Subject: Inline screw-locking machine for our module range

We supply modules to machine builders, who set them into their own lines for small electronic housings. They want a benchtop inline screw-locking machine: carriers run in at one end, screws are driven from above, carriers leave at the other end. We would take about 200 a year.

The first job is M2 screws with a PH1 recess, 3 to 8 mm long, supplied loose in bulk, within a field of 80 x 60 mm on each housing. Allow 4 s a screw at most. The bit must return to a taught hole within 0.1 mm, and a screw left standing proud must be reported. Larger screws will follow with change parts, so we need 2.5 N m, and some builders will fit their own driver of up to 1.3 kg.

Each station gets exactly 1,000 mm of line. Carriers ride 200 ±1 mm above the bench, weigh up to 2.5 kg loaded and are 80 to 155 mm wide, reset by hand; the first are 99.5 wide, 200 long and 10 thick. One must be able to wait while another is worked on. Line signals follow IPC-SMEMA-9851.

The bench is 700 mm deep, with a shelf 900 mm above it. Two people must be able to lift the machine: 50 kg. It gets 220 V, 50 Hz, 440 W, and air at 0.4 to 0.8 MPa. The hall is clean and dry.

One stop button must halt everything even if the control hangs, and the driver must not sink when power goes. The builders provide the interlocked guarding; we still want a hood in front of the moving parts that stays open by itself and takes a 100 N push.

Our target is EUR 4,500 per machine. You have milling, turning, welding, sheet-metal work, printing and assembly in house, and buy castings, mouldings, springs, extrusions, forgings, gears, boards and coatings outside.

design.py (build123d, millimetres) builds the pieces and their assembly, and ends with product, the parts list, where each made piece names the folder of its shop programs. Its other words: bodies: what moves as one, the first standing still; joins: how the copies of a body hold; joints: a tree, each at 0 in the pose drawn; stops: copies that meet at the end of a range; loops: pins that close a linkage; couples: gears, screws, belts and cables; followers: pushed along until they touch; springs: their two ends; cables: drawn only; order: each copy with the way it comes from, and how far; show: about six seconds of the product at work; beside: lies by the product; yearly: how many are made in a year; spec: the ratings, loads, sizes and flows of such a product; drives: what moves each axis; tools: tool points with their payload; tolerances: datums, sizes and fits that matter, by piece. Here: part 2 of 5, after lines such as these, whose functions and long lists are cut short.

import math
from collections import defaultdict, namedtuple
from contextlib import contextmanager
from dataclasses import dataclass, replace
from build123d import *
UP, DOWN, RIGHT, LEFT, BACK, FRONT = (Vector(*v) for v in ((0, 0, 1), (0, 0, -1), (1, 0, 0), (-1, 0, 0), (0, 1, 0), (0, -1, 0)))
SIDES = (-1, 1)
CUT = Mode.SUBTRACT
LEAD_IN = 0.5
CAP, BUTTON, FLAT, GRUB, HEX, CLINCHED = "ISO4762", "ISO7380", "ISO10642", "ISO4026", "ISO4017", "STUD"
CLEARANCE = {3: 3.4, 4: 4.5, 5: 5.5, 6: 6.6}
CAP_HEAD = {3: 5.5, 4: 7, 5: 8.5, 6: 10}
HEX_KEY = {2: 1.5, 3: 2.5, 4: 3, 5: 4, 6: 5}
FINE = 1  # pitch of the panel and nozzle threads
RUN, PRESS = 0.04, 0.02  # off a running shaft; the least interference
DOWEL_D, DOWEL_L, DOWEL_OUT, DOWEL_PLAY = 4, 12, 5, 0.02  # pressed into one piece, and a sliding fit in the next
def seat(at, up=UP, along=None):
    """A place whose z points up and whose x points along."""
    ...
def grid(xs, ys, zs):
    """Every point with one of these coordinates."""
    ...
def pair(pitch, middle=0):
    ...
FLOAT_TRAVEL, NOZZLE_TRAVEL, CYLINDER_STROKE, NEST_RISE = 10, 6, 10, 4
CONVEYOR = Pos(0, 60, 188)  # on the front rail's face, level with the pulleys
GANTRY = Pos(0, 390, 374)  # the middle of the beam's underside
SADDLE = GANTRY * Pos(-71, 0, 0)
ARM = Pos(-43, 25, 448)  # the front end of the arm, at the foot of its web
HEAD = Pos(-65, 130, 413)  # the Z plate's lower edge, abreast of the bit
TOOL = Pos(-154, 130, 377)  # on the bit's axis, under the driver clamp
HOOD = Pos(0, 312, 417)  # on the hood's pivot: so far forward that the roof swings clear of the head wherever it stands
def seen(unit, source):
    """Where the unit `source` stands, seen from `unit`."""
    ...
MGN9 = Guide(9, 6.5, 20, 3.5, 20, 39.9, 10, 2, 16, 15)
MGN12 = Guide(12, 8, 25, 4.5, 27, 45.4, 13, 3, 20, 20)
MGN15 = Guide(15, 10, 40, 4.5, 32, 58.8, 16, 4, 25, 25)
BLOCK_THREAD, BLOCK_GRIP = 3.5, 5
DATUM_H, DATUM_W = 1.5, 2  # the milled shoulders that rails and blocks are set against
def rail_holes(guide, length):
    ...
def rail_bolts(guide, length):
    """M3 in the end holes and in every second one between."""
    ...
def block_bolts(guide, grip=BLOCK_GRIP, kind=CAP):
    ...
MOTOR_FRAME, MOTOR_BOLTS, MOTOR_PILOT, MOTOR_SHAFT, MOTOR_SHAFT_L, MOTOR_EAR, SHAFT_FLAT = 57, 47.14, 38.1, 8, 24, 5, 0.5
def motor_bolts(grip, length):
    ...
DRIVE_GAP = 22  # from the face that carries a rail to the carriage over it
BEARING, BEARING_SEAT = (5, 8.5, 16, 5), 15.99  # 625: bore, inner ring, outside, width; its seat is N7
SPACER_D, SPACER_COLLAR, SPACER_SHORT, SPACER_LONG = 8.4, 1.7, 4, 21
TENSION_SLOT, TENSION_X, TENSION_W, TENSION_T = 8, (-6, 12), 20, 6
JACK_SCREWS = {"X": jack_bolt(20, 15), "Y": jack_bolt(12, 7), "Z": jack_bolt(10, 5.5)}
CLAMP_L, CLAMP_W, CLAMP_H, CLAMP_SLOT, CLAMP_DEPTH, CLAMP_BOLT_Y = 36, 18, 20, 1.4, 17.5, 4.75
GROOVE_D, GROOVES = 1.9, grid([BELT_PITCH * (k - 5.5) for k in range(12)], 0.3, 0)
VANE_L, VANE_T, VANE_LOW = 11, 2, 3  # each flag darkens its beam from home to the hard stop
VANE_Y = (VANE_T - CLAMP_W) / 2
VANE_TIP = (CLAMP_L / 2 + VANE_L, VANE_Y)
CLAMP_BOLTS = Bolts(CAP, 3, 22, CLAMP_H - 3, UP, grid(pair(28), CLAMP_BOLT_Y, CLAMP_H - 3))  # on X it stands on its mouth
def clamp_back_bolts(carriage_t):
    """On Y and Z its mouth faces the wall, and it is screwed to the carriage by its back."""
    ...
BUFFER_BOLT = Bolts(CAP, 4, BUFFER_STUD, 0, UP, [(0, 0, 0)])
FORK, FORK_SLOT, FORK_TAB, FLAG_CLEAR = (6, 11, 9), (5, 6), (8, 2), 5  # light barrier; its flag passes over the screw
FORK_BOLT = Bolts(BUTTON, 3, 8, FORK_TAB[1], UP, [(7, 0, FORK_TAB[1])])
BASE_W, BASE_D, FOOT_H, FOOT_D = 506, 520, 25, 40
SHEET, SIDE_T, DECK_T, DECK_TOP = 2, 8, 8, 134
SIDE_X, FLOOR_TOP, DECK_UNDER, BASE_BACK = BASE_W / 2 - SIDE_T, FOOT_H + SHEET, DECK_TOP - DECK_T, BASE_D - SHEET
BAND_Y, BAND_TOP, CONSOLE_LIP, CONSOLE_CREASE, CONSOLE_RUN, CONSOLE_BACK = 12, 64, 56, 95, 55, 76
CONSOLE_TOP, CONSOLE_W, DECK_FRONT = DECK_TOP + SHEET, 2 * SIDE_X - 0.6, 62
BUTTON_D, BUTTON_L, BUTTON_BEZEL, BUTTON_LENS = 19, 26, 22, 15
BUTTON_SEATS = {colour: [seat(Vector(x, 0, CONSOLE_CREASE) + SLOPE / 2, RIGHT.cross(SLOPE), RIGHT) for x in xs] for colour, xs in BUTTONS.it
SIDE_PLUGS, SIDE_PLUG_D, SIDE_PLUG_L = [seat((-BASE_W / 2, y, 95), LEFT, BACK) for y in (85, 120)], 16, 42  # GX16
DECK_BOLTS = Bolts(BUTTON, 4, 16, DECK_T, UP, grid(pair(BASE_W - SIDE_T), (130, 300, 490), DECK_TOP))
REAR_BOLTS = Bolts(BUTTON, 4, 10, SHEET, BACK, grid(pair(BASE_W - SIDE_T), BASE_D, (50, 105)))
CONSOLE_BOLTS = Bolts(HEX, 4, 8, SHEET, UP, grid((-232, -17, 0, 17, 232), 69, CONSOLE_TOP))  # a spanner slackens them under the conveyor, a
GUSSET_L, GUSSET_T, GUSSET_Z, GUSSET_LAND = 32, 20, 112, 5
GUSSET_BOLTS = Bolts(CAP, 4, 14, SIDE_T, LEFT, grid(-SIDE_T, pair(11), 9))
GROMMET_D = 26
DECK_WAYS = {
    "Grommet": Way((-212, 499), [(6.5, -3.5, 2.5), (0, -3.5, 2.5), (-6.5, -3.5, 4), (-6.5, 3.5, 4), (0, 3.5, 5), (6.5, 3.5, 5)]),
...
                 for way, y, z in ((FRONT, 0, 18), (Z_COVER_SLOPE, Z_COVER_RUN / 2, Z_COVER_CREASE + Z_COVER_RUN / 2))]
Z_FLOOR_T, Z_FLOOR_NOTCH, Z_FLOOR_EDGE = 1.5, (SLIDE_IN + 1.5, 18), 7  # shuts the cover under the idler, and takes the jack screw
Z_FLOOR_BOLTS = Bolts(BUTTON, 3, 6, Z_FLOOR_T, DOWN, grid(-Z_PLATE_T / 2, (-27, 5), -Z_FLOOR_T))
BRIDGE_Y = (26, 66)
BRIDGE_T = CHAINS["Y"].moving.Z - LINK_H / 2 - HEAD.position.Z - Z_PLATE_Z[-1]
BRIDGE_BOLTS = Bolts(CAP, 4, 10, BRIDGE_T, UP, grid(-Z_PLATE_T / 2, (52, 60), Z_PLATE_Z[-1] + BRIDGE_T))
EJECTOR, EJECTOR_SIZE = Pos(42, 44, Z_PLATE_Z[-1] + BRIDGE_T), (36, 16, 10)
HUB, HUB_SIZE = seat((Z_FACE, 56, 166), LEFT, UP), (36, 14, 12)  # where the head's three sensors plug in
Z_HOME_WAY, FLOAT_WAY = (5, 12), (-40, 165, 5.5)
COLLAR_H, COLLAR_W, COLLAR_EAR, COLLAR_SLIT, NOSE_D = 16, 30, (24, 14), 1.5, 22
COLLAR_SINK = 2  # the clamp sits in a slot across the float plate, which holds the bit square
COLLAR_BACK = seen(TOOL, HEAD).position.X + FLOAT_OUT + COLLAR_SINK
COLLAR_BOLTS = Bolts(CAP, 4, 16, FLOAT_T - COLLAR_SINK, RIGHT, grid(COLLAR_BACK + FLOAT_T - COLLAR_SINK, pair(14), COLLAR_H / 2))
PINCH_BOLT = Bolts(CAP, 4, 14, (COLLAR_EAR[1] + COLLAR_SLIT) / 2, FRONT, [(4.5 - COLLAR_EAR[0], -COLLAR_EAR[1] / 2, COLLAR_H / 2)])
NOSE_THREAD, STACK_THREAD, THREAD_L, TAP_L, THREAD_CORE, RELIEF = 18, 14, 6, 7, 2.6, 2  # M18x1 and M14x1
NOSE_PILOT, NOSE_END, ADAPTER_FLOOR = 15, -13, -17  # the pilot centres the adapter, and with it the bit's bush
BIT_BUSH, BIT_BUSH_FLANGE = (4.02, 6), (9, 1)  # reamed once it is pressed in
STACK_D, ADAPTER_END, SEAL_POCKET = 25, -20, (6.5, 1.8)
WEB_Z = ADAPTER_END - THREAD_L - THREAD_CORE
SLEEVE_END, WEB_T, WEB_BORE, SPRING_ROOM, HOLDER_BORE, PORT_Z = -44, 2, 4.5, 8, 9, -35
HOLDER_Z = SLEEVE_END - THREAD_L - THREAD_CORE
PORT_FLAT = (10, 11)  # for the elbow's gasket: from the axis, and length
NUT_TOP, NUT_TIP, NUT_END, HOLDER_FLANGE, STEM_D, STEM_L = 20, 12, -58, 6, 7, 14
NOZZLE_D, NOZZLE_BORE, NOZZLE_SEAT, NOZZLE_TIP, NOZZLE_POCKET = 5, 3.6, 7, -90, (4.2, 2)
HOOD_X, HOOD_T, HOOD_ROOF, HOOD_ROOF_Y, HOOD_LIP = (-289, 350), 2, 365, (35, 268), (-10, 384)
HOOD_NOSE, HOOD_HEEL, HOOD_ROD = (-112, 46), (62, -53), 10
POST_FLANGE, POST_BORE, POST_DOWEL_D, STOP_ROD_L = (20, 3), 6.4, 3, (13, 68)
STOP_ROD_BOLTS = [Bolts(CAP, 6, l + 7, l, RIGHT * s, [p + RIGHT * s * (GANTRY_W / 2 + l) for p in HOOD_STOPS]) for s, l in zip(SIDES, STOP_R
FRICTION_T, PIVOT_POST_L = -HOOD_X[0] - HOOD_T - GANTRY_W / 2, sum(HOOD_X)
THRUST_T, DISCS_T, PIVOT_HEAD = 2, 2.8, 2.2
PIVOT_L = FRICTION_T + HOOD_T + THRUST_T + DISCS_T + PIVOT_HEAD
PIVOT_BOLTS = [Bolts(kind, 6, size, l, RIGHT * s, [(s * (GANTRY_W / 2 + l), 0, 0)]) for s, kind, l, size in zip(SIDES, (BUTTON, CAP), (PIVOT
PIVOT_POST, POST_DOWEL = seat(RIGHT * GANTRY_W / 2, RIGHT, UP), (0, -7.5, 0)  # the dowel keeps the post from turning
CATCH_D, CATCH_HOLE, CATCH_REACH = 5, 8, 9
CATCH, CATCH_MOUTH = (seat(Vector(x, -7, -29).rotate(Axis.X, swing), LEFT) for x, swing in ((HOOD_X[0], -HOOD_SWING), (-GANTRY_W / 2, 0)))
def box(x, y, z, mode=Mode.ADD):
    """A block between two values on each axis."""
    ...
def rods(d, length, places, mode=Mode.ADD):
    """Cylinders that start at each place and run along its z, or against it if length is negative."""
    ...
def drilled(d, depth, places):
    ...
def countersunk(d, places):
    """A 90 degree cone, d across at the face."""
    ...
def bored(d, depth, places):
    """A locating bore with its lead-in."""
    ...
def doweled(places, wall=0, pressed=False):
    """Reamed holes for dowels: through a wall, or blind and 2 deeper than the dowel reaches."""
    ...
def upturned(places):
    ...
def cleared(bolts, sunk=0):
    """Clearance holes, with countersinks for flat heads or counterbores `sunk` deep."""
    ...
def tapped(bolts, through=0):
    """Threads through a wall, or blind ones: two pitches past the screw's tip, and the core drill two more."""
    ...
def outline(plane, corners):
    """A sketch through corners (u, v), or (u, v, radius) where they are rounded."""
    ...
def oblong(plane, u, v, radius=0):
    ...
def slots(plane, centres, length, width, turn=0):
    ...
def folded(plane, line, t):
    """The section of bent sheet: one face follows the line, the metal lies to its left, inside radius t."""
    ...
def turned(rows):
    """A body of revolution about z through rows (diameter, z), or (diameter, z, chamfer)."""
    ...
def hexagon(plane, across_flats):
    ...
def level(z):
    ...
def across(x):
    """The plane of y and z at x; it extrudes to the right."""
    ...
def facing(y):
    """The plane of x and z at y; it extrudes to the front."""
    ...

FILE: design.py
def make_console():
    line = [(CONSOLE_BACK, CONSOLE_TOP), (CONSOLE_RUN, CONSOLE_TOP), (0, CONSOLE_CREASE), (0, CONSOLE_LIP), (BAND_Y - 0.4, CONSOLE_LIP)]
    with BuildPart() as console:
        extrude(folded(across(-CONSOLE_W / 2), line, SHEET), CONSOLE_W)
        drilled(BUTTON_D + 0.2, SHEET, sum(BUTTON_SEATS.values(), []))
        drilled(CONSOLE_EARTH.size, SHEET, CONSOLE_EARTH.seats())
        extrude(slots(level(DECK_TOP), [(x, y + 5) for x, y, _ in CONSOLE_BOLTS.points], 10 + CLEARANCE[4], CLEARANCE[4], turn=90), SHEET, mode=CUT)
    return console.part


def make_rear_cover():
    with BuildPart() as cover:
        extrude(oblong(facing(BASE_D), pair(BASE_W + 2), (FOOT_H, DECK_TOP), 2), SHEET)
        cleared(REAR_BOLTS)
        cleared(REAR_EARTH)
        extrude(oblong(Plane(INLET), *map(pair, INLET_CUT)), -SHEET, mode=CUT)
        cleared(INLET_BOLTS.at(INLET))
        extrude(slots(Plane(FAN), [(6 * k, 0) for k in range(-3, 4)], 44, 3.5, turn=90), -SHEET, mode=CUT)
        cleared(FAN_BOLTS.at(FAN))
        drilled(SIDE_PLUG_D + 0.2, SHEET, LINE_SOCKETS.values())
    return cover.part


def make_deck():
    with BuildPart() as deck:
        box(pair(BASE_W), (DECK_FRONT, BASE_BACK), (DECK_UNDER, DECK_TOP))
        box(pair(GANTRY_W), pair(COLUMN[1], GANTRY.position.Y), (DECK_UNDER, DECK_TOP))  # ears under the columns
        extrude(oblong(Plane(FEEDER), *STAND_WINDOW, 10), -STAND_T - DECK_T, mode=CUT)  # two windows under the units
        extrude(oblong(Plane(CONTROLLER), pair(CONTROLLER_SIZE[0] - 24), (8, CONTROLLER_SIZE[1] - 8), 10), -DECK_T, mode=CUT)
        cleared(DECK_BOLTS)
        cleared(COLUMN_BOLTS.at(GANTRY))
        doweled([GANTRY * p for p in COLUMN_DOWELS], DECK_T, pressed=True)
        drilled(GROMMET_D, DECK_T, [(*way.at, DECK_TOP) for way in DECK_WAYS.values()])
        for bolts in (POST_DECK_BOLTS.at(*RAIL_POSTS), rail_bolts(MGN12, CROSS_L).at(*CROSS_RAILS), SCREW_BLOCK_BOLTS.at(SCREW_BLOCK),
                      cylinder_bolts(LIFT_SIZE).at(LIFT), cylinder_bolts(STOPPER_SIZE).at(STOPPER),
                      module_bolts(STATION_EYE_SIZE).at(STATION_EYE), module_bolts(HUB_SIZE).at(STATION_HUB)):
            tapped(bolts.at(CONVEYOR), through=DECK_T)
        for bolts in (CONSOLE_BOLTS, DECK_EARTH, STAND_BOLTS.at(FEEDER), CONTROLLER_BOLTS.at(CONTROLLER)):
            tapped(bolts, through=DECK_T)
    return deck.part


def make_gusset():
    height = CONVEYOR.position.Z + RAIL_Z[0] - GUSSET_Z
    with BuildPart() as gusset:
        extrude(outline(facing(GUSSET_T / 2), [(0, 0), (GUSSET_LAND + 3, 0), (GUSSET_L, height - GUSSET_LAND), (GUSSET_L, height), (0, height)]), GUSSET_T)
        tapped(GUSSET_BOLTS)
    return gusset.part


def make_tray():
    with BuildPart() as tray:
        extrude(oblong(level(TRAY_UNDER), pair(TRAY_W), TRAY_Y, 5), TRAY_T)
        for (l, w, _), spots in MODULES.values():  # air reaches the units from below
            for place in spots:
                extrude(oblong(Plane(place), pair(l - 12), pair(w - 12), 5), -TRAY_T, mode=CUT)
        extrude(oblong(Plane(CARD), *(pair(v - 30) for v in CARD_SIZE), 5), -CARD_POST - TRAY_T, mode=CUT)
        cleared(TRAY_BOLTS)
        for x, y, _ in TRAY_PINS:  # open slots with a lead-in
            half = [(TRAY_PIN[0] / 2 + 2, TRAY_Y[0]), (TRAY_PIN[0] / 2 + 0.2, y - 4), (TRAY_PIN[0] / 2 + 0.2, y + TRAY_PIN[0] / 2 + 0.2, 2)]
            extrude(outline(level(TRAY_UNDER), [(x + u, *v) for u, *v in half] + [(x - u, *v) for u, *v in half[::-1]]), TRAY_T, mode=CUT)
        for bolts in (DUCT_BOLTS.at(DUCT), EARTH_BOLT, module_bolts(EARTH_BAR_SIZE).at(EARTH_BAR), CARD_POST_BOLTS.at(CARD),
                      *(module_bolts(m.size).at(*m.places) for m in MODULES.values())):
            tapped(bolts, through=TRAY_T)
    return tray.part


def make_control_card():
    with BuildPart() as card:
        extrude(oblong(Plane.XY, *map(pair, CARD_SIZE)), CARD_T)
        drilled(3.2, CARD_T, CARD_BOLTS.points)
    return card.part


def make_feeder_stand():
    with BuildPart() as stand:
        extrude(oblong(Plane.XY, pair(FEEDER_SIZE[0] + 28), (10, FEEDER_SIZE[1] - 10), 5), -STAND_T)
        extrude(oblong(Plane.XY, *STAND_WINDOW, 10), -STAND_T, mode=CUT)
        cleared(FEEDER_BOLTS)
        cleared(STAND_BOLTS)
    return stand.part


# ================================================================ conveyor
def rail_section():
    """20 x 60, with two T-slots in each face."""
    with BuildSketch() as section:
        add(oblong(Plane.XY, (0, RAIL_T), RAIL_Z, 1))
        for z in (0, LOWER_SLOT):
            for face, inward in ((0, 1), (RAIL_T, -1)):
                add(oblong(Plane.XY, (face, face + inward * SLOT_DEPTH), pair(SLOT_MOUTH, z)), mode=CUT)
                add(oblong(Plane.XY, (face + inward * SLOT_LIP, face + inward * SLOT_DEPTH), pair(SLOT_W, z), 0.5), mode=CUT)
        for z in ((LOWER_SLOT + SLOT_W / 2 + RAIL_WALL, -BUSH_D / 2 - 1.5), (BUSH_D / 2 + 1.5, RAIL_Z[1] - RAIL_WALL)):
            add(oblong(Plane.XY, (RAIL_WALL, RAIL_T - RAIL_WALL), z, 1), mode=CUT)
    return section.sketch


def roller_slots(y):
    return [slots(facing(y), [(x + SECTION_L - ROLLER_SLACK, 0)], ROLLER_SLOT, CLEARANCE[5]) for x in SECTIONS]


def make_front_rail():
    with BuildPart() as rail:
        extrude(across(RAIL_X[0]) * rail_section(), RAIL_X[1] - RAIL_X[0])
        drilled(8, RAIL_T, [seat((x, 0, 0), FRONT) for x in SECTIONS])
        for slot in roller_slots(0):
            extrude(slot, -RAIL_T, mode=CUT)
        tapped(GUIDE_BOLTS.at(GUIDES["front"]))
        for bolts in (MOTOR_PLATE_BOLTS.at(*BELT_MOTORS), BED_BOLTS.at(*BEDS["front"]), POST_RAIL_BOLTS.at(*RAIL_POSTS),
                      SENSOR_BLOCK_BOLTS.at(*SENSOR_BLOCKS), FENCE_BOLTS.at(STATION), UPRIGHT_BOLTS.at(*UPRIGHTS)):
            tapped(bolts, through=RAIL_CORE)
        for cap in RAIL_CAPS["front"]:
            tapped(RAIL_CAP_BOLTS.at(cap))
    return rail.part


def make_rear_rail():
    with BuildPart() as rail:
        extrude(Pos(0, REAR_Y, 0) * (across(RAIL_X[0]) * rail_section()), RAIL_X[1] - RAIL_X[0])
        drilled(BUSH_D, RAIL_T, [seat((x, REAR_Y, 0), FRONT) for x in SECTIONS])
        drilled(NUT_D + 0.5, RAIL_T, [WIDTH_NUT])
        for slot in roller_slots(REAR_Y):
            extrude(slot, -RAIL_T, mode=CUT)
        tapped(GUIDE_BOLTS.at(GUIDES["rear"]))
        cleared(FOOT_BOLTS.at(*CROSS_BLOCKS))
        for bolts in (BED_BOLTS.at(*BEDS["rear"]), NUT_BOLTS.at(WIDTH_NUT)):
            tapped(bolts, through=RAIL_CORE)
        for cap in RAIL_CAPS["rear"]:
            tapped(RAIL_CAP_BOLTS.at(cap))
    return rail.part


def make_rail_cap():
    with BuildPart() as cap:
        extrude(oblong(Plane.YZ, pair(RAIL_T), RAIL_Z, 1), RAIL_CAP)
        cleared(RAIL_CAP_BOLTS)
    return cap.part


def make_entry_guide():
    (run, depth), end = GUIDE_BEVEL, GUIDE_L / 2
    with BuildPart() as guide:
        extrude(outline(Plane.XY, [(-end, -RAIL_T, 2), (end, -RAIL_T, 2), (end, -depth, 2), (end - run, 0), (run - end, 0), (-end, -depth, 2)]), GUIDE_T)
        cleared(GUIDE_BOLTS)
    return guide.part


def make_rail_post():
    with BuildPart() as post:
        box(pair(FOOT_W), (0, POST_L), (0, FOOT_TOP - DECK_Z))
        cleared(POST_RAIL_BOLTS, sunk=POST_SINK)
        cleared(POST_DECK_BOLTS, sunk=FOOT_TOP - DECK_Z)
    return post.part


def make_rail_foot():
    with BuildPart() as foot:
        box(pair(FOOT_L), pair(FOOT_W), (MGN12.height, FOOT_TOP - DECK_Z))
        cleared(block_bolts(MGN12), sunk=FOOT_TOP - DECK_Z)
        tapped(FOOT_BOLTS)
    return foot.part


def make_motor_plate():
    with BuildPart() as plate:
        extrude(oblong(Plane.XY, pair(SMALL_FRAME), pair(SMALL_FRAME), 3), MOTOR_PLATE_T)
        rods(SMALL_PILOT + 0.3, MOTOR_PLATE_T, [(0, 0, 0)], CUT)
        tapped(SMALL_MOTOR_BOLTS, through=MOTOR_PLATE_T)
        cleared(MOTOR_PLATE_BOLTS)
    return plate.part


def make_front_pulley():  # joins the motor's shaft to the hexagon shaft
    (rim, rim_t), belt = ROLLER_RIM, ROLLER_W + 0.5
    with BuildPart() as pulley:
        turned([(SMALL_SHAFT, 0, LEAD_IN), (ROLLER_D, 0, LEAD_IN), (ROLLER_D, belt), (rim, belt), (rim, belt + rim_t), (ROLLER_D, belt + rim_t),
                (ROLLER_D, FRONT_PULLEY_L, LEAD_IN), (SMALL_SHAFT, FRONT_PULLEY_L, LEAD_IN)])
        rods(FRONT_GRUBS.size, ROLLER_D / 2, [seat((0, 0, z), BACK) for z in FRONT_GRUBS_Z], CUT)
    return pulley.part


def make_drive_shaft():
    end = SMALL_SHAFT - RUN / 2
    with BuildPart() as shaft:
        turned([(0, -SHAFT_END), (end, -SHAFT_END, LEAD_IN), (end, 0), (0, 0)])
        extrude(hexagon(Plane.XY, SHAFT_AF), SHAFT_L - SHAFT_END)
        box(pair(end), (SMALL_SHAFT / 2 - SHAFT_FLAT, end), (-SHAFT_END, -2), CUT)
    return shaft.part


def make_sliding_pulley():  # hard anodised, and runs dry in a polymer bush
    journal, groove = JOURNAL_D - 2 * RUN, RAIL_T + 0.1
    (rim, rim_t), belt = ROLLER_RIM, -BELT_OFF - ROLLER_W
    with BuildPart() as pulley:
        turned([(0, belt - rim_t), (rim, belt - rim_t, 0.3), (rim, belt), (ROLLER_D, belt), (ROLLER_D, -BELT_OFF - 0.1, 0.3), (journal, -BELT_OFF - 0.1), (journal, groove),
                (CLIP_GROOVE[0], groove), (CLIP_GROOVE[0], groove + CLIP_GROOVE[1]), (journal, groove + CLIP_GROOVE[1]), (journal, RAIL_T + 3, LEAD_IN), (0, RAIL_T + 3)])
        extrude(hexagon(Plane.XY, SHAFT_AF + HEX_PLAY), 2 * RAIL_T, both=True, mode=CUT)
    return pulley.part


def make_roller():  # one bearing, pressed against a shoulder
    (rim, rim_t), shoulder, belt = ROLLER_RIM, SPACER_SHORT, BELT_OFF + ROLLER_W
    with BuildPart() as roller:
        turned([(13, BELT_OFF), (ROLLER_D, BELT_OFF, LEAD_IN), (ROLLER_D, belt), (rim, belt), (rim, belt + rim_t, 0.3),
                (BEARING_SEAT, belt + rim_t, LEAD_IN), (BEARING_SEAT, shoulder), (13, shoulder)])
    return roller.part


def make_spacer(foot, length):
    """On an M5 screw; only its collar touches the bearing's inner ring."""
    collar = length - SPACER_COLLAR
    with BuildPart() as spacer:
        turned([(5.2, 0), (foot, 0, 0.3), (foot, collar, 0.3), (SPACER_D, collar), (SPACER_D, length), (5.2, length)])
    return spacer.part


def make_belt_bed():
    with BuildPart() as bed:
        box(pair(BED_L), (0, BED_W), BED_Z)
        chamfer(bed.edges().filter_by(Axis.Y).group_by(Axis.Z)[-1], 2)
        cleared(BED_BOLTS, sunk=BED_SINK)
    return bed.part


def make_screw_block():
    (w, t, h), (foot_w, foot_h) = SCREW_BLOCK_SIZE, SCREW_BLOCK_FOOT
    with BuildPart() as block:
        extrude(outline(facing(t), [(-foot_w / 2, 0), (foot_w / 2, 0), (foot_w / 2, foot_h), (w / 2, foot_h, 2), (w / 2, h, 3), (-w / 2, h, 3), (-w / 2, foot_h, 2), (-foot_w / 2, foot_h)]), t)
        bored(WIDTH_BUSH, t, [seat((0, 0, LOWER_SLOT - DECK_Z), FRONT)])
        cleared(SCREW_BLOCK_BOLTS)
    return block.part


def make_sensor_block():
    (low, top), (reach, shelf) = SENSOR_BLOCK_Z, SHELF
    with BuildPart() as block:
        extrude(outline(across(-SENSOR_BLOCK_W / 2), [(0, low), (0, top), (-reach, top), (-reach, top - shelf), (-SENSOR_BLOCK_T, top - shelf), (-SENSOR_BLOCK_T, low)]), SENSOR_BLOCK_W)
        cleared(SENSOR_BLOCK_BOLTS, sunk=3)
        drilled(EYE_D, reach, [seat((0, 0, EYE_Z), BACK)])  # M4, for the sensor
    return block.part


def make_fence():
    with BuildPart() as fence:
        box(pair(FENCE_SIZE[0]), (-FENCE_SIZE[1], 0), FENCE_Z)
        cleared(FENCE_BOLTS, sunk=5)
    return fence.part


def make_upright():
    with BuildPart() as upright:
        box(pair(UPRIGHT[0]), (-UPRIGHT[1], 0), UPRIGHT_Z)
        extrude(slots(facing(0), [(0, 0)], 14, CLEARANCE[5], turn=90), UPRIGHT[1], mode=CUT)
        tapped(HOLD_BOLTS)
    return upright.part


def make_hold_down():
    with BuildPart() as plate:
        extrude(oblong(level(UPRIGHT_Z[1]), pair(FENCE_SIZE[0] + 2 * UPRIGHT[0] + 2, STATION_X), HOLD_Y, 2), HOLD_T)
        extrude(oblong(level(UPRIGHT_Z[1]), pair(HOLD_WINDOW[0], WORK_X), pair(HOLD_WINDOW[1], WORK_Y), 8), HOLD_T, mode=CUT)
        cleared(HOLD_BOLTS.at(*UPRIGHTS))
        cleared(PAD_BOLTS.at(*PADS))
    return plate.part


def make_pad():
    with BuildPart() as pad:
        extrude(oblong(Plane.XY, pair(PAD[0]), pair(PAD[1]), 2), -PAD[2])
        tapped(PAD_BOLTS, through=PAD[2])
    return pad.part


def make_lift_plate():
    with BuildPart() as plate:
        extrude(oblong(level(CYLINDER_TOP), pair(LIFT_PLATE[0]), LIFT_PLATE[1], 4), LIFT_PLATE_T)
        cleared(LIFT_PLATE_BOLTS, sunk=LIFT_PLATE_T)
        drilled(LOCATOR_D - PRESS, LIFT_PLATE_T, LOCATORS)
    return plate.part


def make_stop_block():
    with BuildPart() as block:
        extrude(oblong(level(CYLINDER_TOP), pair(STOP_BLOCK[0]), pair(STOP_BLOCK[1]), 2), STOP_BLOCK[2])
        cleared(STOP_BLOCK_BOLTS, sunk=STOP_BLOCK[2])
    return block.part


def make_carrier():
    with BuildPart() as carrier:
        extrude(oblong(Plane.XY, pair(CARRIER_SIZE[0]), pair(CARRIER_SIZE[1]), 6), CARRIER_SIZE[2])
        extrude(oblong(Plane.XY, *map(pair, CARRIER_WINDOW), 7), CARRIER_SIZE[2], mode=CUT)
    return carrier.part


def make_nest():
    under, top = CARRIER_SIZE[2], CARRIER_SIZE[2] + NEST_SIZE[2]
    with BuildPart() as nest:
        extrude(oblong(level(under), pair(NEST_SIZE[0]), pair(NEST_SIZE[1]), 4), NEST_SIZE[2])
        extrude(oblong(level(under), *(pair(v - 0.4) for v in CARRIER_WINDOW), 7), -NEST_SPIGOT)
        extrude(oblong(level(top), *(pair(v + WORK_PLAY, WORK_PLAY / 2) for v in WORK_SIZE[:2]), 6), WORK_Z - top, mode=CUT)
        rods(PLUNGER_D - PRESS, 20, PLUNGERS, CUT)
        mouths = [seat((x, 0, under - NEST_SPIGOT), DOWN) for x in LOCATOR_X]
        drilled(LOCATOR_D + DOWEL_PLAY, LOCATOR_OUT + 1, mouths[:1])
        extrude(slots(level(under - NEST_SPIGOT), [(LOCATOR_X[1], 0)], LOCATOR_D + 0.4, LOCATOR_D + DOWEL_PLAY), LOCATOR_OUT + 1, mode=CUT)  # a slot forgives the dowels' pitch
        countersunk(LOCATOR_D + 1.6, mouths)
        for x in pair(104):  # finger room
            box(pair(NEST_NOTCH[0], x), pair(NEST_SIZE[1]), (top - NEST_NOTCH[1], top), CUT)
    return nest.part


# ================================================================ parts that the three axes share
def make_tensioner():
    with BuildPart() as nut:
        extrude(oblong(Plane.XY, TENSION_X, pair(TENSION_W), 2), -TENSION_T)
        drilled(5, TENSION_T, [(0, 0, 0)])  # M5
        tapped(JACK_SCREWS["X"])
    return nut.part


def make_belt_clamp():
    with BuildPart() as clamp:
        box(pair(CLAMP_L), pair(CLAMP_W), (0, CLAMP_H))
        extrude(outline(level(VANE_LOW), [(0, -CLAMP_W / 2), (VANE_TIP[0], -CLAMP_W / 2), (VANE_TIP[0], VANE_Y + VANE_T / 2),
                                          (CLAMP_L / 2, VANE_Y + VANE_T / 2, 3.1), (CLAMP_L / 2, 0), (0, 0)]), CLAMP_H - VANE_LOW)
        box(pair(CLAMP_L), (-CLAMP_SLOT, 0), (0, CLAMP_DEPTH), CUT)
        rods(GROOVE_D, CLAMP_DEPTH, GROOVES, CUT)
        cleared(CLAMP_BOLTS, sunk=CLAMP_H)
        tapped(clamp_back_bolts(0))
    return clamp.part


def tension_slot(place):
    return slots(Plane(place), [(0, 0)], TENSION_SLOT + CLEARANCE[5], CLEARANCE[5])


# ================================================================ gantry
def cover_ways():
    """In the left column's top: with the hood off, the beam cover slides out through them"""
    return [slots(across(-GANTRY_W / 2), [(y, BEAM_H)], 2 * COVER_DROP + 1, 5, turn=90) for y in pair(COVER_W - COVER_T)]


def make_column(side):
    outer, step, inner = (side * (GANTRY_W / 2 - v) for v in (0, COLUMN_TAB, COLUMN[0]))
    (width, length, corner), half, top = MOTOR_POCKET, COLUMN[1] / 2, BEAM_H - COVER_T if side < 0 else BEARING_PLATE_Z
    with BuildPart() as column:
        box((inner, outer), pair(COLUMN[1]), (COLUMN_Z, 0))
        extrude(outline(across(step), [(half, -length), (half, top), (-EAR_REACH, top, EAR_CORNER), (-EAR_REACH, EAR_LOW, EAR_CORNER), (-half, EAR_LOW, corner), (-half, -length)]), side * COLUMN_TAB)
        extrude(oblong(across(inner), pair(width), (-length, corner + 1), corner), step - inner, mode=CUT)  # room for the X motor or the tensioner
        extrude(oblong(across(outer), pair(COLUMN_POCKET[0]), COLUMN_POCKET[1], corner), -side * COLUMN_POCKET[2], mode=CUT)
        for bolts in (COLUMN_BOLTS, COVER_BOLTS if side < 0 else BEARING_PLATE_BOLTS):
            tapped(replace(bolts, points=[p for p in bolts.points if p[0] * side > 0]))
        doweled(upturned(p for p in COLUMN_DOWELS if p.position.X * side > 0))
        cleared(BEAM_BOLTS[side > 0])
        for bolts in (PIVOT_BOLTS, STOP_ROD_BOLTS):
            tapped(bolts[side > 0].at(seen(GANTRY, HOOD)), through=COLUMN_TAB)
        if side > 0:
            tapped(MOTOR_PLUG_BOLTS.at(MOTOR_PLUG))
            drilled(POST_DOWEL_D - PRESS, COLUMN_TAB, [seen(GANTRY, HOOD) * PIVOT_POST * Pos(POST_DOWEL)])
        else:
            cleared(JACK_SCREWS["X"].at(X_IDLER * Pos(0, 0, -BEAM_BOX)), sunk=COLUMN_TAB)
            drilled(CATCH_D, COLUMN_TAB, [seen(GANTRY, HOOD) * CATCH_MOUTH])  # M5, for the hood's thumb screw
            for way in cover_ways():
                extrude(way, COLUMN_TAB, mode=CUT)
    return column.part


def make_pulley_shaft():
    (low, top), stem, journal, end = X_HUB_Z, MOTOR_SHAFT - RUN / 2, BEARING[0] - 0.01, BEARING_PLATE_Z + BEARING[3]
    with BuildPart() as shaft:
        turned([(0, MOTOR_SHAFT_L), (MOTOR_SHAFT, MOTOR_SHAFT_L), (MOTOR_SHAFT, low, LEAD_IN), (X_HUB_D, low, LEAD_IN), (X_HUB_D, top, LEAD_IN), (stem, top),
                (stem, BEARING_PLATE_Z, 0.3), (journal, BEARING_PLATE_Z), (journal, end, 0.3), (0, end)])
        box(pair(stem), (MOTOR_SHAFT / 2 - SHAFT_FLAT, stem), X_FLAT_Z, CUT)
        rods(X_HUB_GRUB.size, X_HUB_D / 2, [seat((0, 0, X_HUB_GRUB.points[0][2]), BACK)], CUT)
    return shaft.part


def make_bearing_plate():  # tops the right column
    outer, step, nose, w = GANTRY_W / 2, BEAM_L / 2, X_MOTOR.position.X - BEARING_PLATE_W / 2, BEARING_PLATE_W / 2
    half = [(outer, COLUMN[1] / 2), (step, COLUMN[1] / 2), (step, w, 6.5), (nose, w, 10)]
    with BuildPart() as plate:
        extrude(outline(level(BEARING_PLATE_Z), half + [(x, -y, *r) for x, y, *r in half[::-1]]), BEARING_PLATE_T)
        bored(BEARING_SEAT, BEARING_PLATE_T, [X_MOTOR * seat((0, 0, BEARING_PLATE_Z), DOWN)])
        cleared(BEARING_PLATE_BOLTS)
        tapped(replace(COVER_BOLTS, points=[p for p in COVER_BOLTS.points if p[0] > 0]), through=BEARING_PLATE_T)
    return plate.part


def beam_section():
    with BuildSketch() as section:
        add(oblong(Plane.XY, pair(COLUMN[1]), (0, BEAM_RIM), 0.8))
        add(oblong(Plane.XY, pair(COLUMN[1] - 2 * BEAM_WALL), (BEAM_BOX, 2 * BEAM_RIM), 1), mode=CUT)
        add(oblong(Plane.XY, pair(BEAM_VOID), (4, BEAM_BOX - 7), 2), mode=CUT)
        for side in SIDES:  # pads, from which the rails' seats and shoulders are milled
            add(oblong(Plane.XY, [side * y for y in pair(MGN12.rail_w + DATUM_W, (X_GAUGE - DATUM_W) / 2)], (BEAM_BOX, BEAM_BOX + DATUM_H)))
    return section.sketch

def make_beam():
    with BuildPart() as beam:
        extrude(across(-BEAM_L / 2) * beam_section(), BEAM_L)
        for y in pair(X_GAUGE):
            box(pair(BEAM_L), pair(MGN12.rail_w, y), (BEAM_BOX, BEAM_BOX + DATUM_H), CUT)
        bored(MOTOR_PILOT + 0.1, BEAM_BOX + DATUM_H, upturned([X_MOTOR]))
        cleared(motor_bolts(BEAM_BOX, 20).at(X_MOTOR))
        extrude(tension_slot(X_IDLER), -BEAM_BOX, mode=CUT)
        drilled(X_HOME_WAY[2] + 1, BEAM_BOX, [(*X_HOME_WAY[:2], BEAM_BOX)])
        tapped(FORK_BOLT.at(X_HOME), through=7)
        for bolts in (rail_bolts(MGN12, X_RAIL_L).at(*X_RAILS), BUFFER_BOLT.at(*X_BUFFERS), X_TRAY_BOLTS, *BEAM_BOLTS):
            tapped(bolts)
    return beam.part


def make_beam_cover():
    line = [(COVER_W / 2, BEAM_H - COVER_DROP), (COVER_W / 2, BEAM_H), (-COVER_W / 2, BEAM_H), (-COVER_W / 2, BEAM_H - COVER_DROP)]
    with BuildPart() as cover:
        extrude(folded(across(1 - BEAM_L / 2), line, COVER_T), BEAM_L - 2)
        box(pair(GANTRY_W), pair(COVER_W - 8 * COVER_T), (BEAM_H - COVER_T, BEAM_H))
        cleared(COVER_BOLTS)
        extrude(slots(level(BEAM_H), [(X_IDLER.position.X, 0)], TENSION_SLOT + 6, 6), -COVER_T, mode=CUT)  # for the tensioner's key
    return cover.part


def make_saddle():
    block = (X_GAUGE - MGN12.block_w) / 2
    with BuildPart() as saddle:
        box(pair(SADDLE_SIZE[0]), pair(SADDLE_SIZE[1]), (SADDLE_Z, SADDLE_TOP))
        box(pair(SADDLE_SIZE[0]), pair(SADDLE_SIZE[1] - 2 * SADDLE_RISER), (SADDLE_Z + SADDLE_FLOOR, SADDLE_TOP), CUT)
        box(pair(SADDLE_SIZE[0]), (-VANE_T / 2, block), (SADDLE_Z - DATUM_H, SADDLE_Z))  # the rear blocks are set against it
        box((X_FLAG, X_FLAG + VANE_L), pair(VANE_T), (BEAM_BOX + FLAG_CLEAR, SADDLE_Z))
        cleared(X_BLOCK_BOLTS, sunk=SADDLE_TOP)
        tapped(SADDLE_BOLTS)
        tapped(CLAMP_BOLTS.at(X_CLAMP), through=SADDLE_FLOOR + DATUM_H)
        doweled(SADDLE_DOWELS, pressed=True)
    return saddle.part


def make_x_tray():
    end = seen(GANTRY, chain_ends("X")[0])
    under, far = end.position.Z - LINK_H / 2 - TRAY_SHEET, end.position.Y + LINK_W / 2 + 7
    with BuildPart() as tray:
        extrude(folded(across(X_TRAY_X[0]), [(COLUMN[1] / 2, X_TRAY_FLANGE), (COLUMN[1] / 2, under), (far, under), (far, under + TRAY_RIM)], TRAY_SHEET), X_TRAY_X[1] - X_TRAY_X[0])
        cleared(X_TRAY_BOLTS)
        drilled(CLEARANCE[3], TRAY_SHEET, CHAIN_END_BOLTS.at(end).seats(CHAIN_END_BOLTS.grip))
    return tray.part


# ================================================================ Y arm
def arm_section():
    (lip, right), top = ARM_X, ARM_H - ARM_WALL
    with BuildSketch() as section:
        add(oblong(Plane.XY, ARM_X, (0, ARM_H), 0.8))
        add(oblong(Plane.XY, (lip - 2, 0), (ARM_WALL, top), 1), mode=CUT)
        add(oblong(Plane.XY, (ARM_WEB, right - ARM_WALL), (ARM_FLOOR, top), 1), mode=CUT)
        add(oblong(Plane.XY, (-Y_LEDGE - DATUM_H, 0), pair(MGN15.rail_w + DATUM_W, Y_RAIL_Z + DATUM_W / 2)))  # the rail's seat and shoulder are milled from it
        for x, z in ARM_PORTS:  # ribs that take the caps' screws
            add(oblong(Plane.XY, pair(ARM_BOSS - 2, x), (z - 4, top + 2) if z > ARM_H / 2 else (1, z + 4), 1))
    return section.sketch


def arm_windows():
    """In the right wall: one for the motor, one for the cables."""
    return [oblong(across(ARM_X[1]), (-10, Y_MOTOR.position.Y + Y_WINDOW / 2 + 6), pair(Y_WINDOW + 6, Y_BELT_Z), 9),
            oblong(across(ARM_X[1]), ARM_WAY[0], pair(ARM_WAY[1], CHAINS["Y"].fixed.Z - ARM.position.Z), 7)]


def make_y_arm():
    with BuildPart() as arm:
        extrude(facing(ARM_END) * arm_section(), ARM_END - ARM_CAP)
        box((-Y_LEDGE - DATUM_H, -Y_LEDGE), (0, ARM_END), pair(MGN15.rail_w, Y_RAIL_Z), CUT)
        for window in arm_windows():
            extrude(window, -ARM_WALL, mode=CUT)
        bored(MOTOR_PILOT + 0.1, ARM_WEB, upturned([Y_MOTOR]))
        cleared(motor_bolts(ARM_WEB, 10).at(Y_MOTOR))
        extrude(tension_slot(Y_IDLER), -ARM_WEB, mode=CUT)
        tapped(rail_bolts(MGN15, Y_RAIL_L).at(Y_RAIL), through=Y_LEDGE + ARM_WEB)
        tapped(BUFFER_BOLT.at(*Y_BUFFERS), through=Y_LEDGE + ARM_WEB)
        tapped(FORK_BOLT.at(Y_HOME), through=ARM_WEB)
        tapped(NIP_BOLTS, through=ARM_WEB)
        drilled(Y_HOME_WAY[2], ARM_WEB, [seat((0, *Y_HOME_WAY[:2]), LEFT)])
        tapped(ARM_BOLTS, through=ARM_FLOOR)
        doweled(upturned(ARM_DOWELS), ARM_FLOOR)
        for bolts in ARM_CAP_BOLTS:
            tapped(bolts)
    return arm.part


def make_nip_guard():
    with BuildPart() as guard:
        extrude(folded(facing(NIP_Y[1]), [(ARM_X[0], NIP_Z[0]), (0, NIP_Z[0]), (0, NIP_Z[1])], NIP_T), NIP_Y[1] - NIP_Y[0])
        cleared(NIP_BOLTS)
    return guard.part


def make_arm_cap(notched):
    left, right = ARM_X[0] - 1, ARM_X[1]
    with BuildPart() as cap:
        extrude(outline(facing(ARM_CAP), [(left, 0, 1), (right, 0, 1), (right, ARM_H, 1), (left + CAP_CORNER / 2, ARM_H), (left, ARM_H - CAP_CORNER)]), ARM_CAP)
        if notched:
            extrude(oblong(facing(ARM_CAP), (CAP_NOTCH[0], right + 5), pair(CAP_NOTCH[1], CHAINS["X"].moving.Z - ARM.position.Z), 3), ARM_CAP, mode=CUT)
            cleared(JACK_SCREWS["Y"].at(Pos(0, -ARM_END, 0) * Y_IDLER * Pos(0, 0, -ARM_WEB)))
        cleared(ARM_CAP_BOLTS[0])
    return cap.part


def make_arm_base():
    (wing, left, right), (front, wing_front, wing_back, back), (tail_left, tail_right, tail) = ARM_BASE_X, ARM_BASE_Y, ARM_BASE_TAIL
    with BuildPart() as base:
        extrude(outline(Plane.XY, [
            (left, front, 2), (right, front, 2), (right, back, 4), (tail_right, back, 4), (tail_right, tail, 4), (tail_left - 6, tail, 4), (tail_left - 6, back, 4),
            (left, back, 4), (left, wing_back, 4), (wing, wing_back, 4), (wing, wing_front, 4), (left, wing_front, 4)]), -ARM_BASE_T)
        cleared(SADDLE_BOLTS.at(seen(ARM, SADDLE)))
        doweled(upturned(seen(ARM, SADDLE) * p for p in SADDLE_DOWELS), ARM_BASE_T)
        doweled(ARM_DOWELS, ARM_BASE_T, pressed=True)
        drilled(6.5, ARM_BASE_T, [(p.X, p.Y, 0) for p in CLAMP_BOLTS.at(seen(ARM, SADDLE) * X_CLAMP).points])  # the X clamp's screws come out here
        for bolts in (ARM_BOLTS, STANCHION_BOLTS.at(*STANCHIONS), CHAIN_POST_BOLTS.at(seen(ARM, chain_ends("X")[1]))):
            cleared(bolts)
    return base.part


def make_stanchion():
    with BuildPart() as stanchion:
        extrude(outline(facing(STANCHION_T / 2), [(0, 0), (STANCHION_W, 0), (STANCHION_W, STANCHION_SHOULDER), (STANCHION_TOP, STANCHION_H), (0, STANCHION_H)]), STANCHION_T)
        drilled(5.5, STANCHION_T, [seat((x, STANCHION_T / 2, z), BACK) for x, z in STANCHION_HOLES])  # for cable ties
        tapped(STANCHION_BOLTS)
        tapped(Y_TRAY_BOLTS)
    return stanchion.part


def make_y_tray():
    end = seen(ARM, chain_ends("Y")[0])
    with BuildPart() as tray:
        extrude(oblong(level(STANCHION_H), pair(LINK_W + 4, end.position.X), Y_TRAY_Y, 3), Y_TRAY_T)
        cleared(Y_TRAY_BOLTS.at(*STANCHIONS))
        tapped(CHAIN_END_BOLTS.at(end), through=Y_TRAY_T)
    return tray.part


def make_chain_post():
    with BuildPart() as post:
        box(pair(CHAIN_POST[0] - 6, -20), pair(CHAIN_POST[1]), (-LINK_H / 2 - CHAIN_POST_H, -LINK_H / 2))
        tapped(CHAIN_END_BOLTS)
        tapped(CHAIN_POST_BOLTS)
    return post.part


# ================================================================ Z unit
def make_z_plate():
    (front, back, neck, wing), (low, wing_low, wing_knee, wing_top, top) = Z_PLATE_Y, Z_PLATE_Z
    crease, ledge = Z_COVER_CREASE - Z_COVER_T * math.tan(math.pi / 8), Y_BLOCKS[0].position.Z + MGN15.block_w / 2
    with BuildPart() as plate:
        extrude(outline(across(Z_FACE), [
            (front, low), (back, low), (back, wing_low, 7), (neck, wing_low), (wing, wing_knee), (wing, wing_top), (neck, wing_top, 7), (neck, top),
            (front + top - crease, top), (front, crease)]), Z_PLATE_T)
        box((0, DATUM_H), (0, wing), (ledge, ledge + DATUM_W))  # it hangs on the Y blocks by this ledge
        bored(MOTOR_PILOT + 0.1, Z_PLATE_T, upturned([Z_MOTOR]))
        cleared(motor_bolts(4, 8).at(Z_MOTOR), sunk=4)
        cleared(block_bolts(MGN15).at(*Y_BLOCKS), sunk=3)
        extrude(tension_slot(Z_IDLER), -Z_PLATE_T, mode=CUT)
        anchor = seat((Z_FACE, SPRING_Y, SPRING_Z[1]), LEFT)
        for bolts in (rail_bolts(MGN12, Z_RAIL_L).at(Z_RAIL), BUFFER_BOLT.at(*Z_BUFFERS, anchor), FORK_BOLT.at(Z_HOME), module_bolts(HUB_SIZE).at(HUB)):
            tapped(bolts, through=Z_PLATE_T)
        cleared(clamp_back_bolts(Z_PLATE_T).at(Y_CLAMP))
        doweled(Z_PINS, Z_PLATE_T, pressed=True)
        for bolts in (*Z_COVER_BOLTS, Z_FLOOR_BOLTS, BRIDGE_BOLTS):
            tapped(bolts)
    return plate.part


def make_z_slide():
    (front, pad, narrow, wide), (low, pad_low, step, top) = SLIDE_Y, SLIDE_Z
    rise = DRIVE_GAP - MGN12.height
    with BuildPart() as slide:
        extrude(outline(across(SLIDE_OUT), [(front, low), (narrow, low), (narrow, step - 8, 7), (wide, step), (wide, top - 32), (narrow, top - 24, 7), (narrow, top), (front, top)]), SLIDE_T)
        box((SLIDE_IN, SLIDE_IN + rise), (front, pad), (pad_low, top))
        cleared(block_bolts(MGN12, rise).at(*Z_BLOCKS), sunk=SLIDE_T)
        anchor = seat((SLIDE_OUT, SPRING_Y, SPRING_Z[0]), LEFT)
        for bolts in (rail_bolts(MGN9, FLOAT_RAIL_L).at(FLOAT_RAIL), SEAT_BOLTS, FORK_BOLT.at(FLOAT_SENSOR), BUFFER_BOLT.at(anchor)):
            tapped(bolts, through=SLIDE_T)
        cleared(clamp_back_bolts(SLIDE_T).at(Z_CLAMP))
    return slide.part


def make_spring_seat():  # its foot is the float's upper stop
    low, top = SEAT_Z
    with BuildPart() as block:
        extrude(outline(facing(Z_RAIL_Y + SEAT_W / 2), [
            (SLIDE_OUT, low), (SLIDE_OUT, top), (SLIDE_OUT - SEAT_REACH, top), (SLIDE_OUT - SEAT_REACH, top - SEAT_T), (SLIDE_OUT - SEAT_T, top - SEAT_T), (SLIDE_OUT - SEAT_T, low)]), SEAT_W)
        cleared(SEAT_BOLTS, sunk=3)
        drilled(HANGER_D + 0.3, SEAT_T, [(FLOAT_MID, Z_RAIL_Y, top)])
    return block.part


def make_float_plate():
    (front, neck, back), (low, step, top) = FLOAT_Y, FLOAT_Z
    with BuildPart() as plate:
        extrude(outline(across(FLOAT_OUT), [(-back, low), (back, low), (back, step - 6), (neck, step + 11, 7), (neck, top), (front, top), (front, 0), (-back, front + back, 7)]), FLOAT_T)
        box((FLOAT_IN, SLIDE_OUT - FLAG_CLEAR), pair(VANE_T, FLOAT_SENSOR.position.Y), FLOAT_FLAG_Z)
        box((FLOAT_OUT, FLOAT_OUT + COLLAR_SINK), (front, back), pair(COLLAR_H + RUN, seen(HEAD, TOOL).position.Z + COLLAR_H / 2), CUT)
        cleared(block_bolts(MGN9).at(FLOAT_BLOCK), sunk=3)
        cleared(COLLAR_BOLTS.at(seen(HEAD, TOOL)))
        tapped(HANGER_BOLT)
    return plate.part


def make_z_cover():
    """A pan: the left wall, with front, slope, top and back folded from it."""
    t, front = Z_COVER_T, Z_PLATE_Y[0] - Z_COVER_T
    corners = [Vector(0, y, z) for y, z in ((front, 0), (front, Z_COVER_CREASE), (front + Z_COVER_RUN, Z_COVER_TOP), (Z_COVER_BACK, Z_COVER_TOP), (Z_COVER_BACK, 0))]
    short, reliefs = Z_FACE - Z_COVER_X - 0.5, ((0, t), (t, t), (t, 2 * t + 0.2), (2 * t + 0.2, 0))
    flanges = [(Plane(origin=a + RIGHT * Z_COVER_X, x_dir=RIGHT.cross(b - a), z_dir=b - a), (b - a).length, depth, gaps)
               for a, b, depth, gaps in zip(corners, corners[1:], (-Z_COVER_X, -Z_COVER_X, short, short), reliefs)]
    with BuildPart() as cover:
        extrude(outline(across(Z_COVER_X), [(p.Y, p.Z) for p in corners]), t)
        for edge, length, _, _ in flanges:
            extrude(oblong(edge, (-2 * t, 0), pair(4 * t)), length, mode=CUT)
        for edge, length, depth, gaps in flanges:
            extrude(folded(edge.offset(gaps[0]), [(-3 * t, 0), (0, 0), (0, depth)], t), length - sum(gaps))
        extrude(oblong(facing(Z_COVER_BACK), (Z_FACE - Z_HOME_WAY[0], 0), pair(Z_HOME_WAY[1], Z_HOME.position.Z), 2), t, mode=CUT)
        drilled(FLOAT_WAY[2], t, [seat((FLOAT_WAY[0], Z_COVER_BACK, FLOAT_WAY[1]), BACK)])
        for bolts in Z_COVER_BOLTS:
            cleared(bolts)
    return cover.part


def make_z_floor():
    (x, y), front, back = Z_FLOOR_NOTCH, Z_PLATE_Y[0], Z_COVER_BACK - 1
    with BuildPart() as floor:
        extrude(outline(Plane.XY, [(Z_FLOOR_EDGE, front, 1), (Z_FLOOR_EDGE, back, 1), (Z_COVER_X, back, 1), (Z_COVER_X, y, 1), (x, y, 1), (x, front, 1)]), -Z_FLOOR_T)
        cleared(Z_FLOOR_BOLTS)
        cleared(JACK_SCREWS["Z"].at(Z_IDLER * Pos(0, 0, -Z_PLATE_T)))
    return floor.part


def make_chain_bridge():
    end = seen(HEAD, chain_ends("Y")[1])
    (front, back), (left, right) = BRIDGE_Y, pair(LINK_W, end.position.X)
    with BuildPart() as bridge:
        extrude(outline(level(Z_PLATE_Z[-1]), [
            (Z_FACE - 2, Z_COVER_BACK + 0.5), (1, Z_COVER_BACK + 0.5), (1, front, 2), (right, front, 3), (right, back - 12, 3), (left - 6, back - 12, 3), (left - 18, back, 3), (Z_FACE - 2, back)]), BRIDGE_T)
        cleared(BRIDGE_BOLTS)
        tapped(CHAIN_END_BOLTS.at(end), through=BRIDGE_T)
        tapped(module_bolts(EJECTOR_SIZE).at(EJECTOR), through=BRIDGE_T)
    return bridge.part


# ================================================================ driver mount and suction nozzle
def make_driver_clamp():
    ear, ear_w = COLLAR_EAR
    with BuildPart() as clamp:
        with BuildSketch() as sketch:
            Circle(COLLAR_W / 2)
            add(oblong(Plane.XY, (0, COLLAR_BACK), pair(COLLAR_W)))
            add(oblong(Plane.XY, (-ear, 0), pair(ear_w)))
            fillet(sketch.vertices().group_by(Axis.X)[1], 3.2)
        extrude(amount=COLLAR_H)
        bored(NOSE_D, COLLAR_H, [(0, 0, COLLAR_H)])
        box((-ear, 0), pair(COLLAR_SLIT), (0, COLLAR_H), CUT)
        cleared(PINCH_BOLT)
        tapped(PINCH_BOLT, through=(ear_w - COLLAR_SLIT) / 2)
        tapped(COLLAR_BOLTS)
    return clamp.part


def female_end(d, top):
    """Rows of a tapped mouth, from the floor of its core hole outward."""
    return [(d - FINE, top - THREAD_L - THREAD_CORE), (d - FINE, top - TAP_L), (d, top - TAP_L), (d, top, 0.3)]


def male_end(d, shoulder):
    """Rows of a threaded spigot with its relief, from the shoulder down."""
    return [(d - 1.6, shoulder), (d - 1.6, shoulder - RELIEF), (d, shoulder - RELIEF), (d, shoulder - THREAD_L + 0.6, LEAD_IN)]


def make_adapter():
    (pocket_d, pocket_h), bore = SEAL_POCKET, BIT_BUSH[1]
    with BuildPart() as adapter:
        turned([(NOSE_PILOT, -THREAD_L - THREAD_CORE), *female_end(NOSE_THREAD, 0), (STACK_D, 0, LEAD_IN), (STACK_D, ADAPTER_END, LEAD_IN), *male_end(STACK_THREAD, ADAPTER_END),
                (11, ADAPTER_END - THREAD_L + 0.6), (11, WEB_Z + 0.1), (pocket_d, WEB_Z + 0.1), (pocket_d, WEB_Z + pocket_h), (bore, WEB_Z + pocket_h), (bore, ADAPTER_FLOOR), (NOSE_PILOT, ADAPTER_FLOOR)])
    return adapter.part


def make_bit_bush():
    (bore, d), (flange, t), end = BIT_BUSH, BIT_BUSH_FLANGE, WEB_Z + SEAL_POCKET[1]
    with BuildPart() as bush:
        turned([(bore, end), (d + 1.5 * PRESS, end, 0.3), (d + 1.5 * PRESS, ADAPTER_FLOOR), (flange, ADAPTER_FLOOR), (flange, ADAPTER_FLOOR + t, 0.2), (bore, ADAPTER_FLOOR + t, 0.3)])
    return bush.part


def make_vacuum_sleeve():
    end, stop = SLEEVE_END - THREAD_L + 0.6, HOLDER_Z + HOLDER_FLANGE + NOZZLE_TRAVEL
    with BuildPart() as sleeve:
        turned([(WEB_BORE, WEB_Z), *female_end(STACK_THREAD, ADAPTER_END), (NUT_TOP + 2, ADAPTER_END, LEAD_IN), (NUT_TOP + 2, SLEEVE_END, LEAD_IN), *male_end(STACK_THREAD, SLEEVE_END),
                (HOLDER_BORE, end, 0.3), (HOLDER_BORE, stop), (SPRING_ROOM, stop), (SPRING_ROOM, WEB_Z - WEB_T), (WEB_BORE, WEB_Z - WEB_T)])
        rods(5, STACK_D / 2, [seat((0, 0, PORT_Z), FRONT)], CUT)  # M5 suction port
        box(pair(STACK_D), (-STACK_D, -PORT_FLAT[0]), pair(PORT_FLAT[1], PORT_Z), CUT)
    return sleeve.part


def make_nozzle_nut():
    with BuildPart() as nut:
        turned([(HOLDER_BORE, HOLDER_Z), *female_end(STACK_THREAD, SLEEVE_END), (NUT_TOP, SLEEVE_END, LEAD_IN), (NUT_TOP, HOLDER_Z + 2), (NUT_TIP, NUT_END), (HOLDER_BORE, NUT_END, 0.3)])
    return nut.part


def make_nozzle_bush():
    with BuildPart() as bush:
        turned([(STEM_D, HOLDER_Z, 0.2), (HOLDER_BORE + 2 * PRESS, HOLDER_Z, 0.2), (HOLDER_BORE + 2 * PRESS, NUT_END, 0.2), (STEM_D, NUT_END, 0.2)])
    return bush.part


def make_nozzle_holder():
    top, end, stem = HOLDER_Z + HOLDER_FLANGE, HOLDER_Z - STEM_L, STEM_D - 2 * RUN  # the bush closes a little as it is pressed in
    with BuildPart() as holder:
        turned([(NOZZLE_BORE, top), (HOLDER_BORE - 0.1, top, 0.3), (HOLDER_BORE - 0.1, HOLDER_Z), (stem, HOLDER_Z), (stem, end, 0.3),
                (NOZZLE_D, end, 0.3), (NOZZLE_D, end + NOZZLE_SEAT), (NOZZLE_BORE, end + NOZZLE_SEAT)])
    return holder.part


def make_nozzle():  # its pocket takes the head of an M2 screw; other screws get their own bit, holder and nozzle
    d = NOZZLE_D + 1.5 * PRESS
    top, (pocket_d, pocket_h) = HOLDER_Z - STEM_L + NOZZLE_SEAT, NOZZLE_POCKET
    with BuildPart() as nozzle:
        turned([(NOZZLE_BORE, top), (d, top, 0.3), (d, NOZZLE_TIP), (pocket_d, NOZZLE_TIP), (pocket_d, NOZZLE_TIP + pocket_h), (NOZZLE_BORE, NOZZLE_TIP + pocket_h)])
    return nozzle.part


RETURN_L, FLOAT_SPRING_L, NOZZLE_SPRING_L = SPRING_Z[1] - SPRING_Z[0] - ANCHOR_D, HANGER_L - SEAT_T, WEB_Z - WEB_T - HOLDER_Z - HOLDER_FLANGE


def make_spring(size, length):
    outer, wire = size
    with BuildPart() as spring:
        turned([(outer - 2 * wire, 0), (outer, 0), (outer, length), (outer - 2 * wire, length)])
    return spring.part


# ================================================================ hood
def make_hood():
    (left, right), (front, back), bend = HOOD_X, HOOD_ROOF_Y, 2 * HOOD_T
    with BuildPart() as hood:
        extrude(folded(facing(back), [(right, HOOD_ROOF - bend - 1), (right, HOOD_ROOF), (left, HOOD_ROOF), (left, HOOD_ROOF - bend - 1)], HOOD_T), back - front)
        for x, inward in ((left, 1), (right, -1)):
            extrude(outline(across(x), [(front, HOOD_ROOF - bend - 1), (*HOOD_NOSE, 12), (*HOOD_HEEL, 2), (back, HOOD_ROOF - bend - 1)]), inward * HOOD_T)
        extrude(folded(across(left + bend), [(front + 1, HOOD_ROOF), (front - bend, HOOD_ROOF), HOOD_LIP], HOOD_T), right - left - 2 * bend)
        rods(HOOD_ROD + 0.3, right - left, [seat((left, 0, 0), RIGHT)], CUT)
        drilled(CATCH_HOLE, HOOD_T, [CATCH])
    return hood.part


def make_stop_rod(length):
    flange, t = POST_FLANGE
    with BuildPart() as rod:
        turned([(POST_BORE, 0), (flange, 0, 0.3), (flange, t, LEAD_IN), (HOOD_ROD, t, 0.8), (HOOD_ROD, length, 0.3), (POST_BORE, length)])
    return rod.part


def make_pivot_post():
    (flange, t), length = POST_FLANGE, PIVOT_POST_L
    with BuildPart() as post:
        turned([(POST_BORE, 0), (flange, 0, 0.3), (flange, t), (HOOD_ROD, t), (HOOD_ROD, length - t), (flange, length - t), (flange, length, 0.3), (POST_BORE, length)])
        rods(POST_DOWEL_D + 0.1, t, [POST_DOWEL], CUT)
    return post.part


def make_pivot():
    head = PIVOT_L - PIVOT_HEAD
    with BuildPart() as pivot:
        turned([(POST_BORE, 0), (HOOD_ROD, 0, 0.3), (HOOD_ROD, head), (POST_FLANGE[0], head), (POST_FLANGE[0], PIVOT_L, LEAD_IN), (POST_BORE, PIVOT_L)])
    return pivot.part


def make_friction_washer():
    with BuildPart() as washer:
        turned([(HOOD_ROD + 0.2, 0), (POST_FLANGE[0], 0, 0.3), (POST_FLANGE[0], FRICTION_T, 0.3), (HOOD_ROD + 0.2, FRICTION_T)])
    return washer.part


# ================================================================ bought parts, outside only
def make_screw(kind, d, length):
    tip, key = [(0, -length), (d, -length, 0.12 * d)], HEX_KEY[d]
    if kind == CAP:
        rows, top, deep = [(d, 0), (CAP_HEAD[d], 0), (CAP_HEAD[d], d, 0.1 * d), (0, d)], d, 0.55 * d
    elif kind == BUTTON:
        rows, top, deep, key = [(d, 0), (1.9 * d, 0), (1.9 * d, 0.08 * d), (1.6 * d, 0.32 * d), (0.9 * d, 0.55 * d), (0, 0.55 * d)], 0.55 * d, 0.35 * d, key - 0.5
    elif kind == FLAT:
        rows, top, deep, key = [(d, -0.62 * d), (2.24 * d, 0), (0, 0)], 0, 0.4 * d, key - (1 if d > 4 else 0.5)
    else:
        rows, top, deep, key = [(d, 0), (0, 0)], 0, 0.48 * d, d / 2
    with BuildPart() as screw:
        turned(tip + rows)
        extrude(hexagon(level(top), key), -deep, mode=CUT)
    return screw.part


def make_hex_screw(d, length):
    with BuildPart() as screw:
        turned([(0, -length), (d, -length, 0.12 * d), (d, 0), (0, 0)])
        extrude(hexagon(Plane.XY, CAP_HEAD[d]), 0.7 * d)
    return screw.part


def make_nut(d, across_flats, height):
    with BuildPart() as nut:
        extrude(hexagon(Plane.XY, across_flats), height)
        rods(d, height, [(0, 0, 0)], CUT)
    return nut.part


def make_round(rows):
    """A bought part that is round."""
    with BuildPart() as part:
        turned(rows)
    return part.part


def make_ring(bore, outside, low, high):
    return make_round([(bore, low), (outside, low), (outside, high), (bore, high)])


def make_dowel(d, length):
    return make_round([(0, 0), (d, 0, 0.1 * d), (d, length, 0.1 * d), (0, length)])


def make_outer_ring():
    _, inner, outside, width = BEARING
    return make_round([(inner + 0.1, 0.3), (13.4, 0.3), (13.4, 0), (outside, 0), (outside, width), (13.4, width), (13.4, width - 0.3), (inner + 0.1, width - 0.3)])


def make_o_ring():
    with BuildPart() as ring:
        Torus(2.65, 0.75)
    return ring.part


def make_guide_rail(guide, length):
    with BuildPart() as rail:
        box(pair(length), pair(guide.rail_w), (0, guide.rail_h))
        for y in pair(guide.rail_w):
            box(pair(length), pair(2, y), pair(1.6, guide.rail_h - 2), CUT)
        tops = grid(rail_holes(guide, length), 0, guide.rail_h)
        drilled(3.5, guide.rail_h, tops)
        drilled(6, guide.sink, tops)
    return rail.part


def make_guide_block(guide):
    with BuildPart() as block:
        box(pair(guide.block_l - 12), pair(guide.block_w), (guide.gap, guide.height))
        box(pair(guide.block_l), pair(guide.block_w - 1), (guide.gap, guide.height - 0.5))
        box(pair(guide.block_l), pair(guide.rail_w - 1.9), (0, guide.rail_h + 0.05), CUT)
        for z in ((0, guide.rail_h - 2.75), (guide.rail_h - 1.25, guide.rail_h + 0.05)):
            box(pair(guide.block_l), pair(guide.rail_w + 0.1), z, CUT)
        drilled(3, BLOCK_THREAD, block_bolts(guide).seats(BLOCK_GRIP))
    return block.part


def make_stepper(length):
    """Its flange at z = 0, the shaft's side up."""
    notch = MOTOR_FRAME / 2 - 9
    with BuildPart() as motor:
        extrude(oblong(Plane.XY, pair(MOTOR_FRAME), pair(MOTOR_FRAME), 4), -length)
        for x, y, _ in grid(SIDES, SIDES, 0):
            box((x * notch, x * MOTOR_FRAME), (y * notch, y * MOTOR_FRAME), (-length, -MOTOR_EAR), CUT)
        rods(MOTOR_PILOT, 1.6, [(0, 0, 0)])
        drilled(MOTOR_SHAFT + 0.1, length - 4, [(0, 0, 1.6)])
        drilled(4, MOTOR_EAR, motor_bolts(0, 0).points)
    return motor.part


def make_stepper_rotor(length, shaft=MOTOR_SHAFT_L):
    with BuildPart() as rotor:
        turned([(0, 6 - length), (MOTOR_SHAFT, 6 - length), (MOTOR_SHAFT, shaft, LEAD_IN), (0, shaft)])
        box(pair(MOTOR_SHAFT), (MOTOR_SHAFT / 2 - SHAFT_FLAT, MOTOR_SHAFT), (2, shaft), CUT)
    return rotor.part
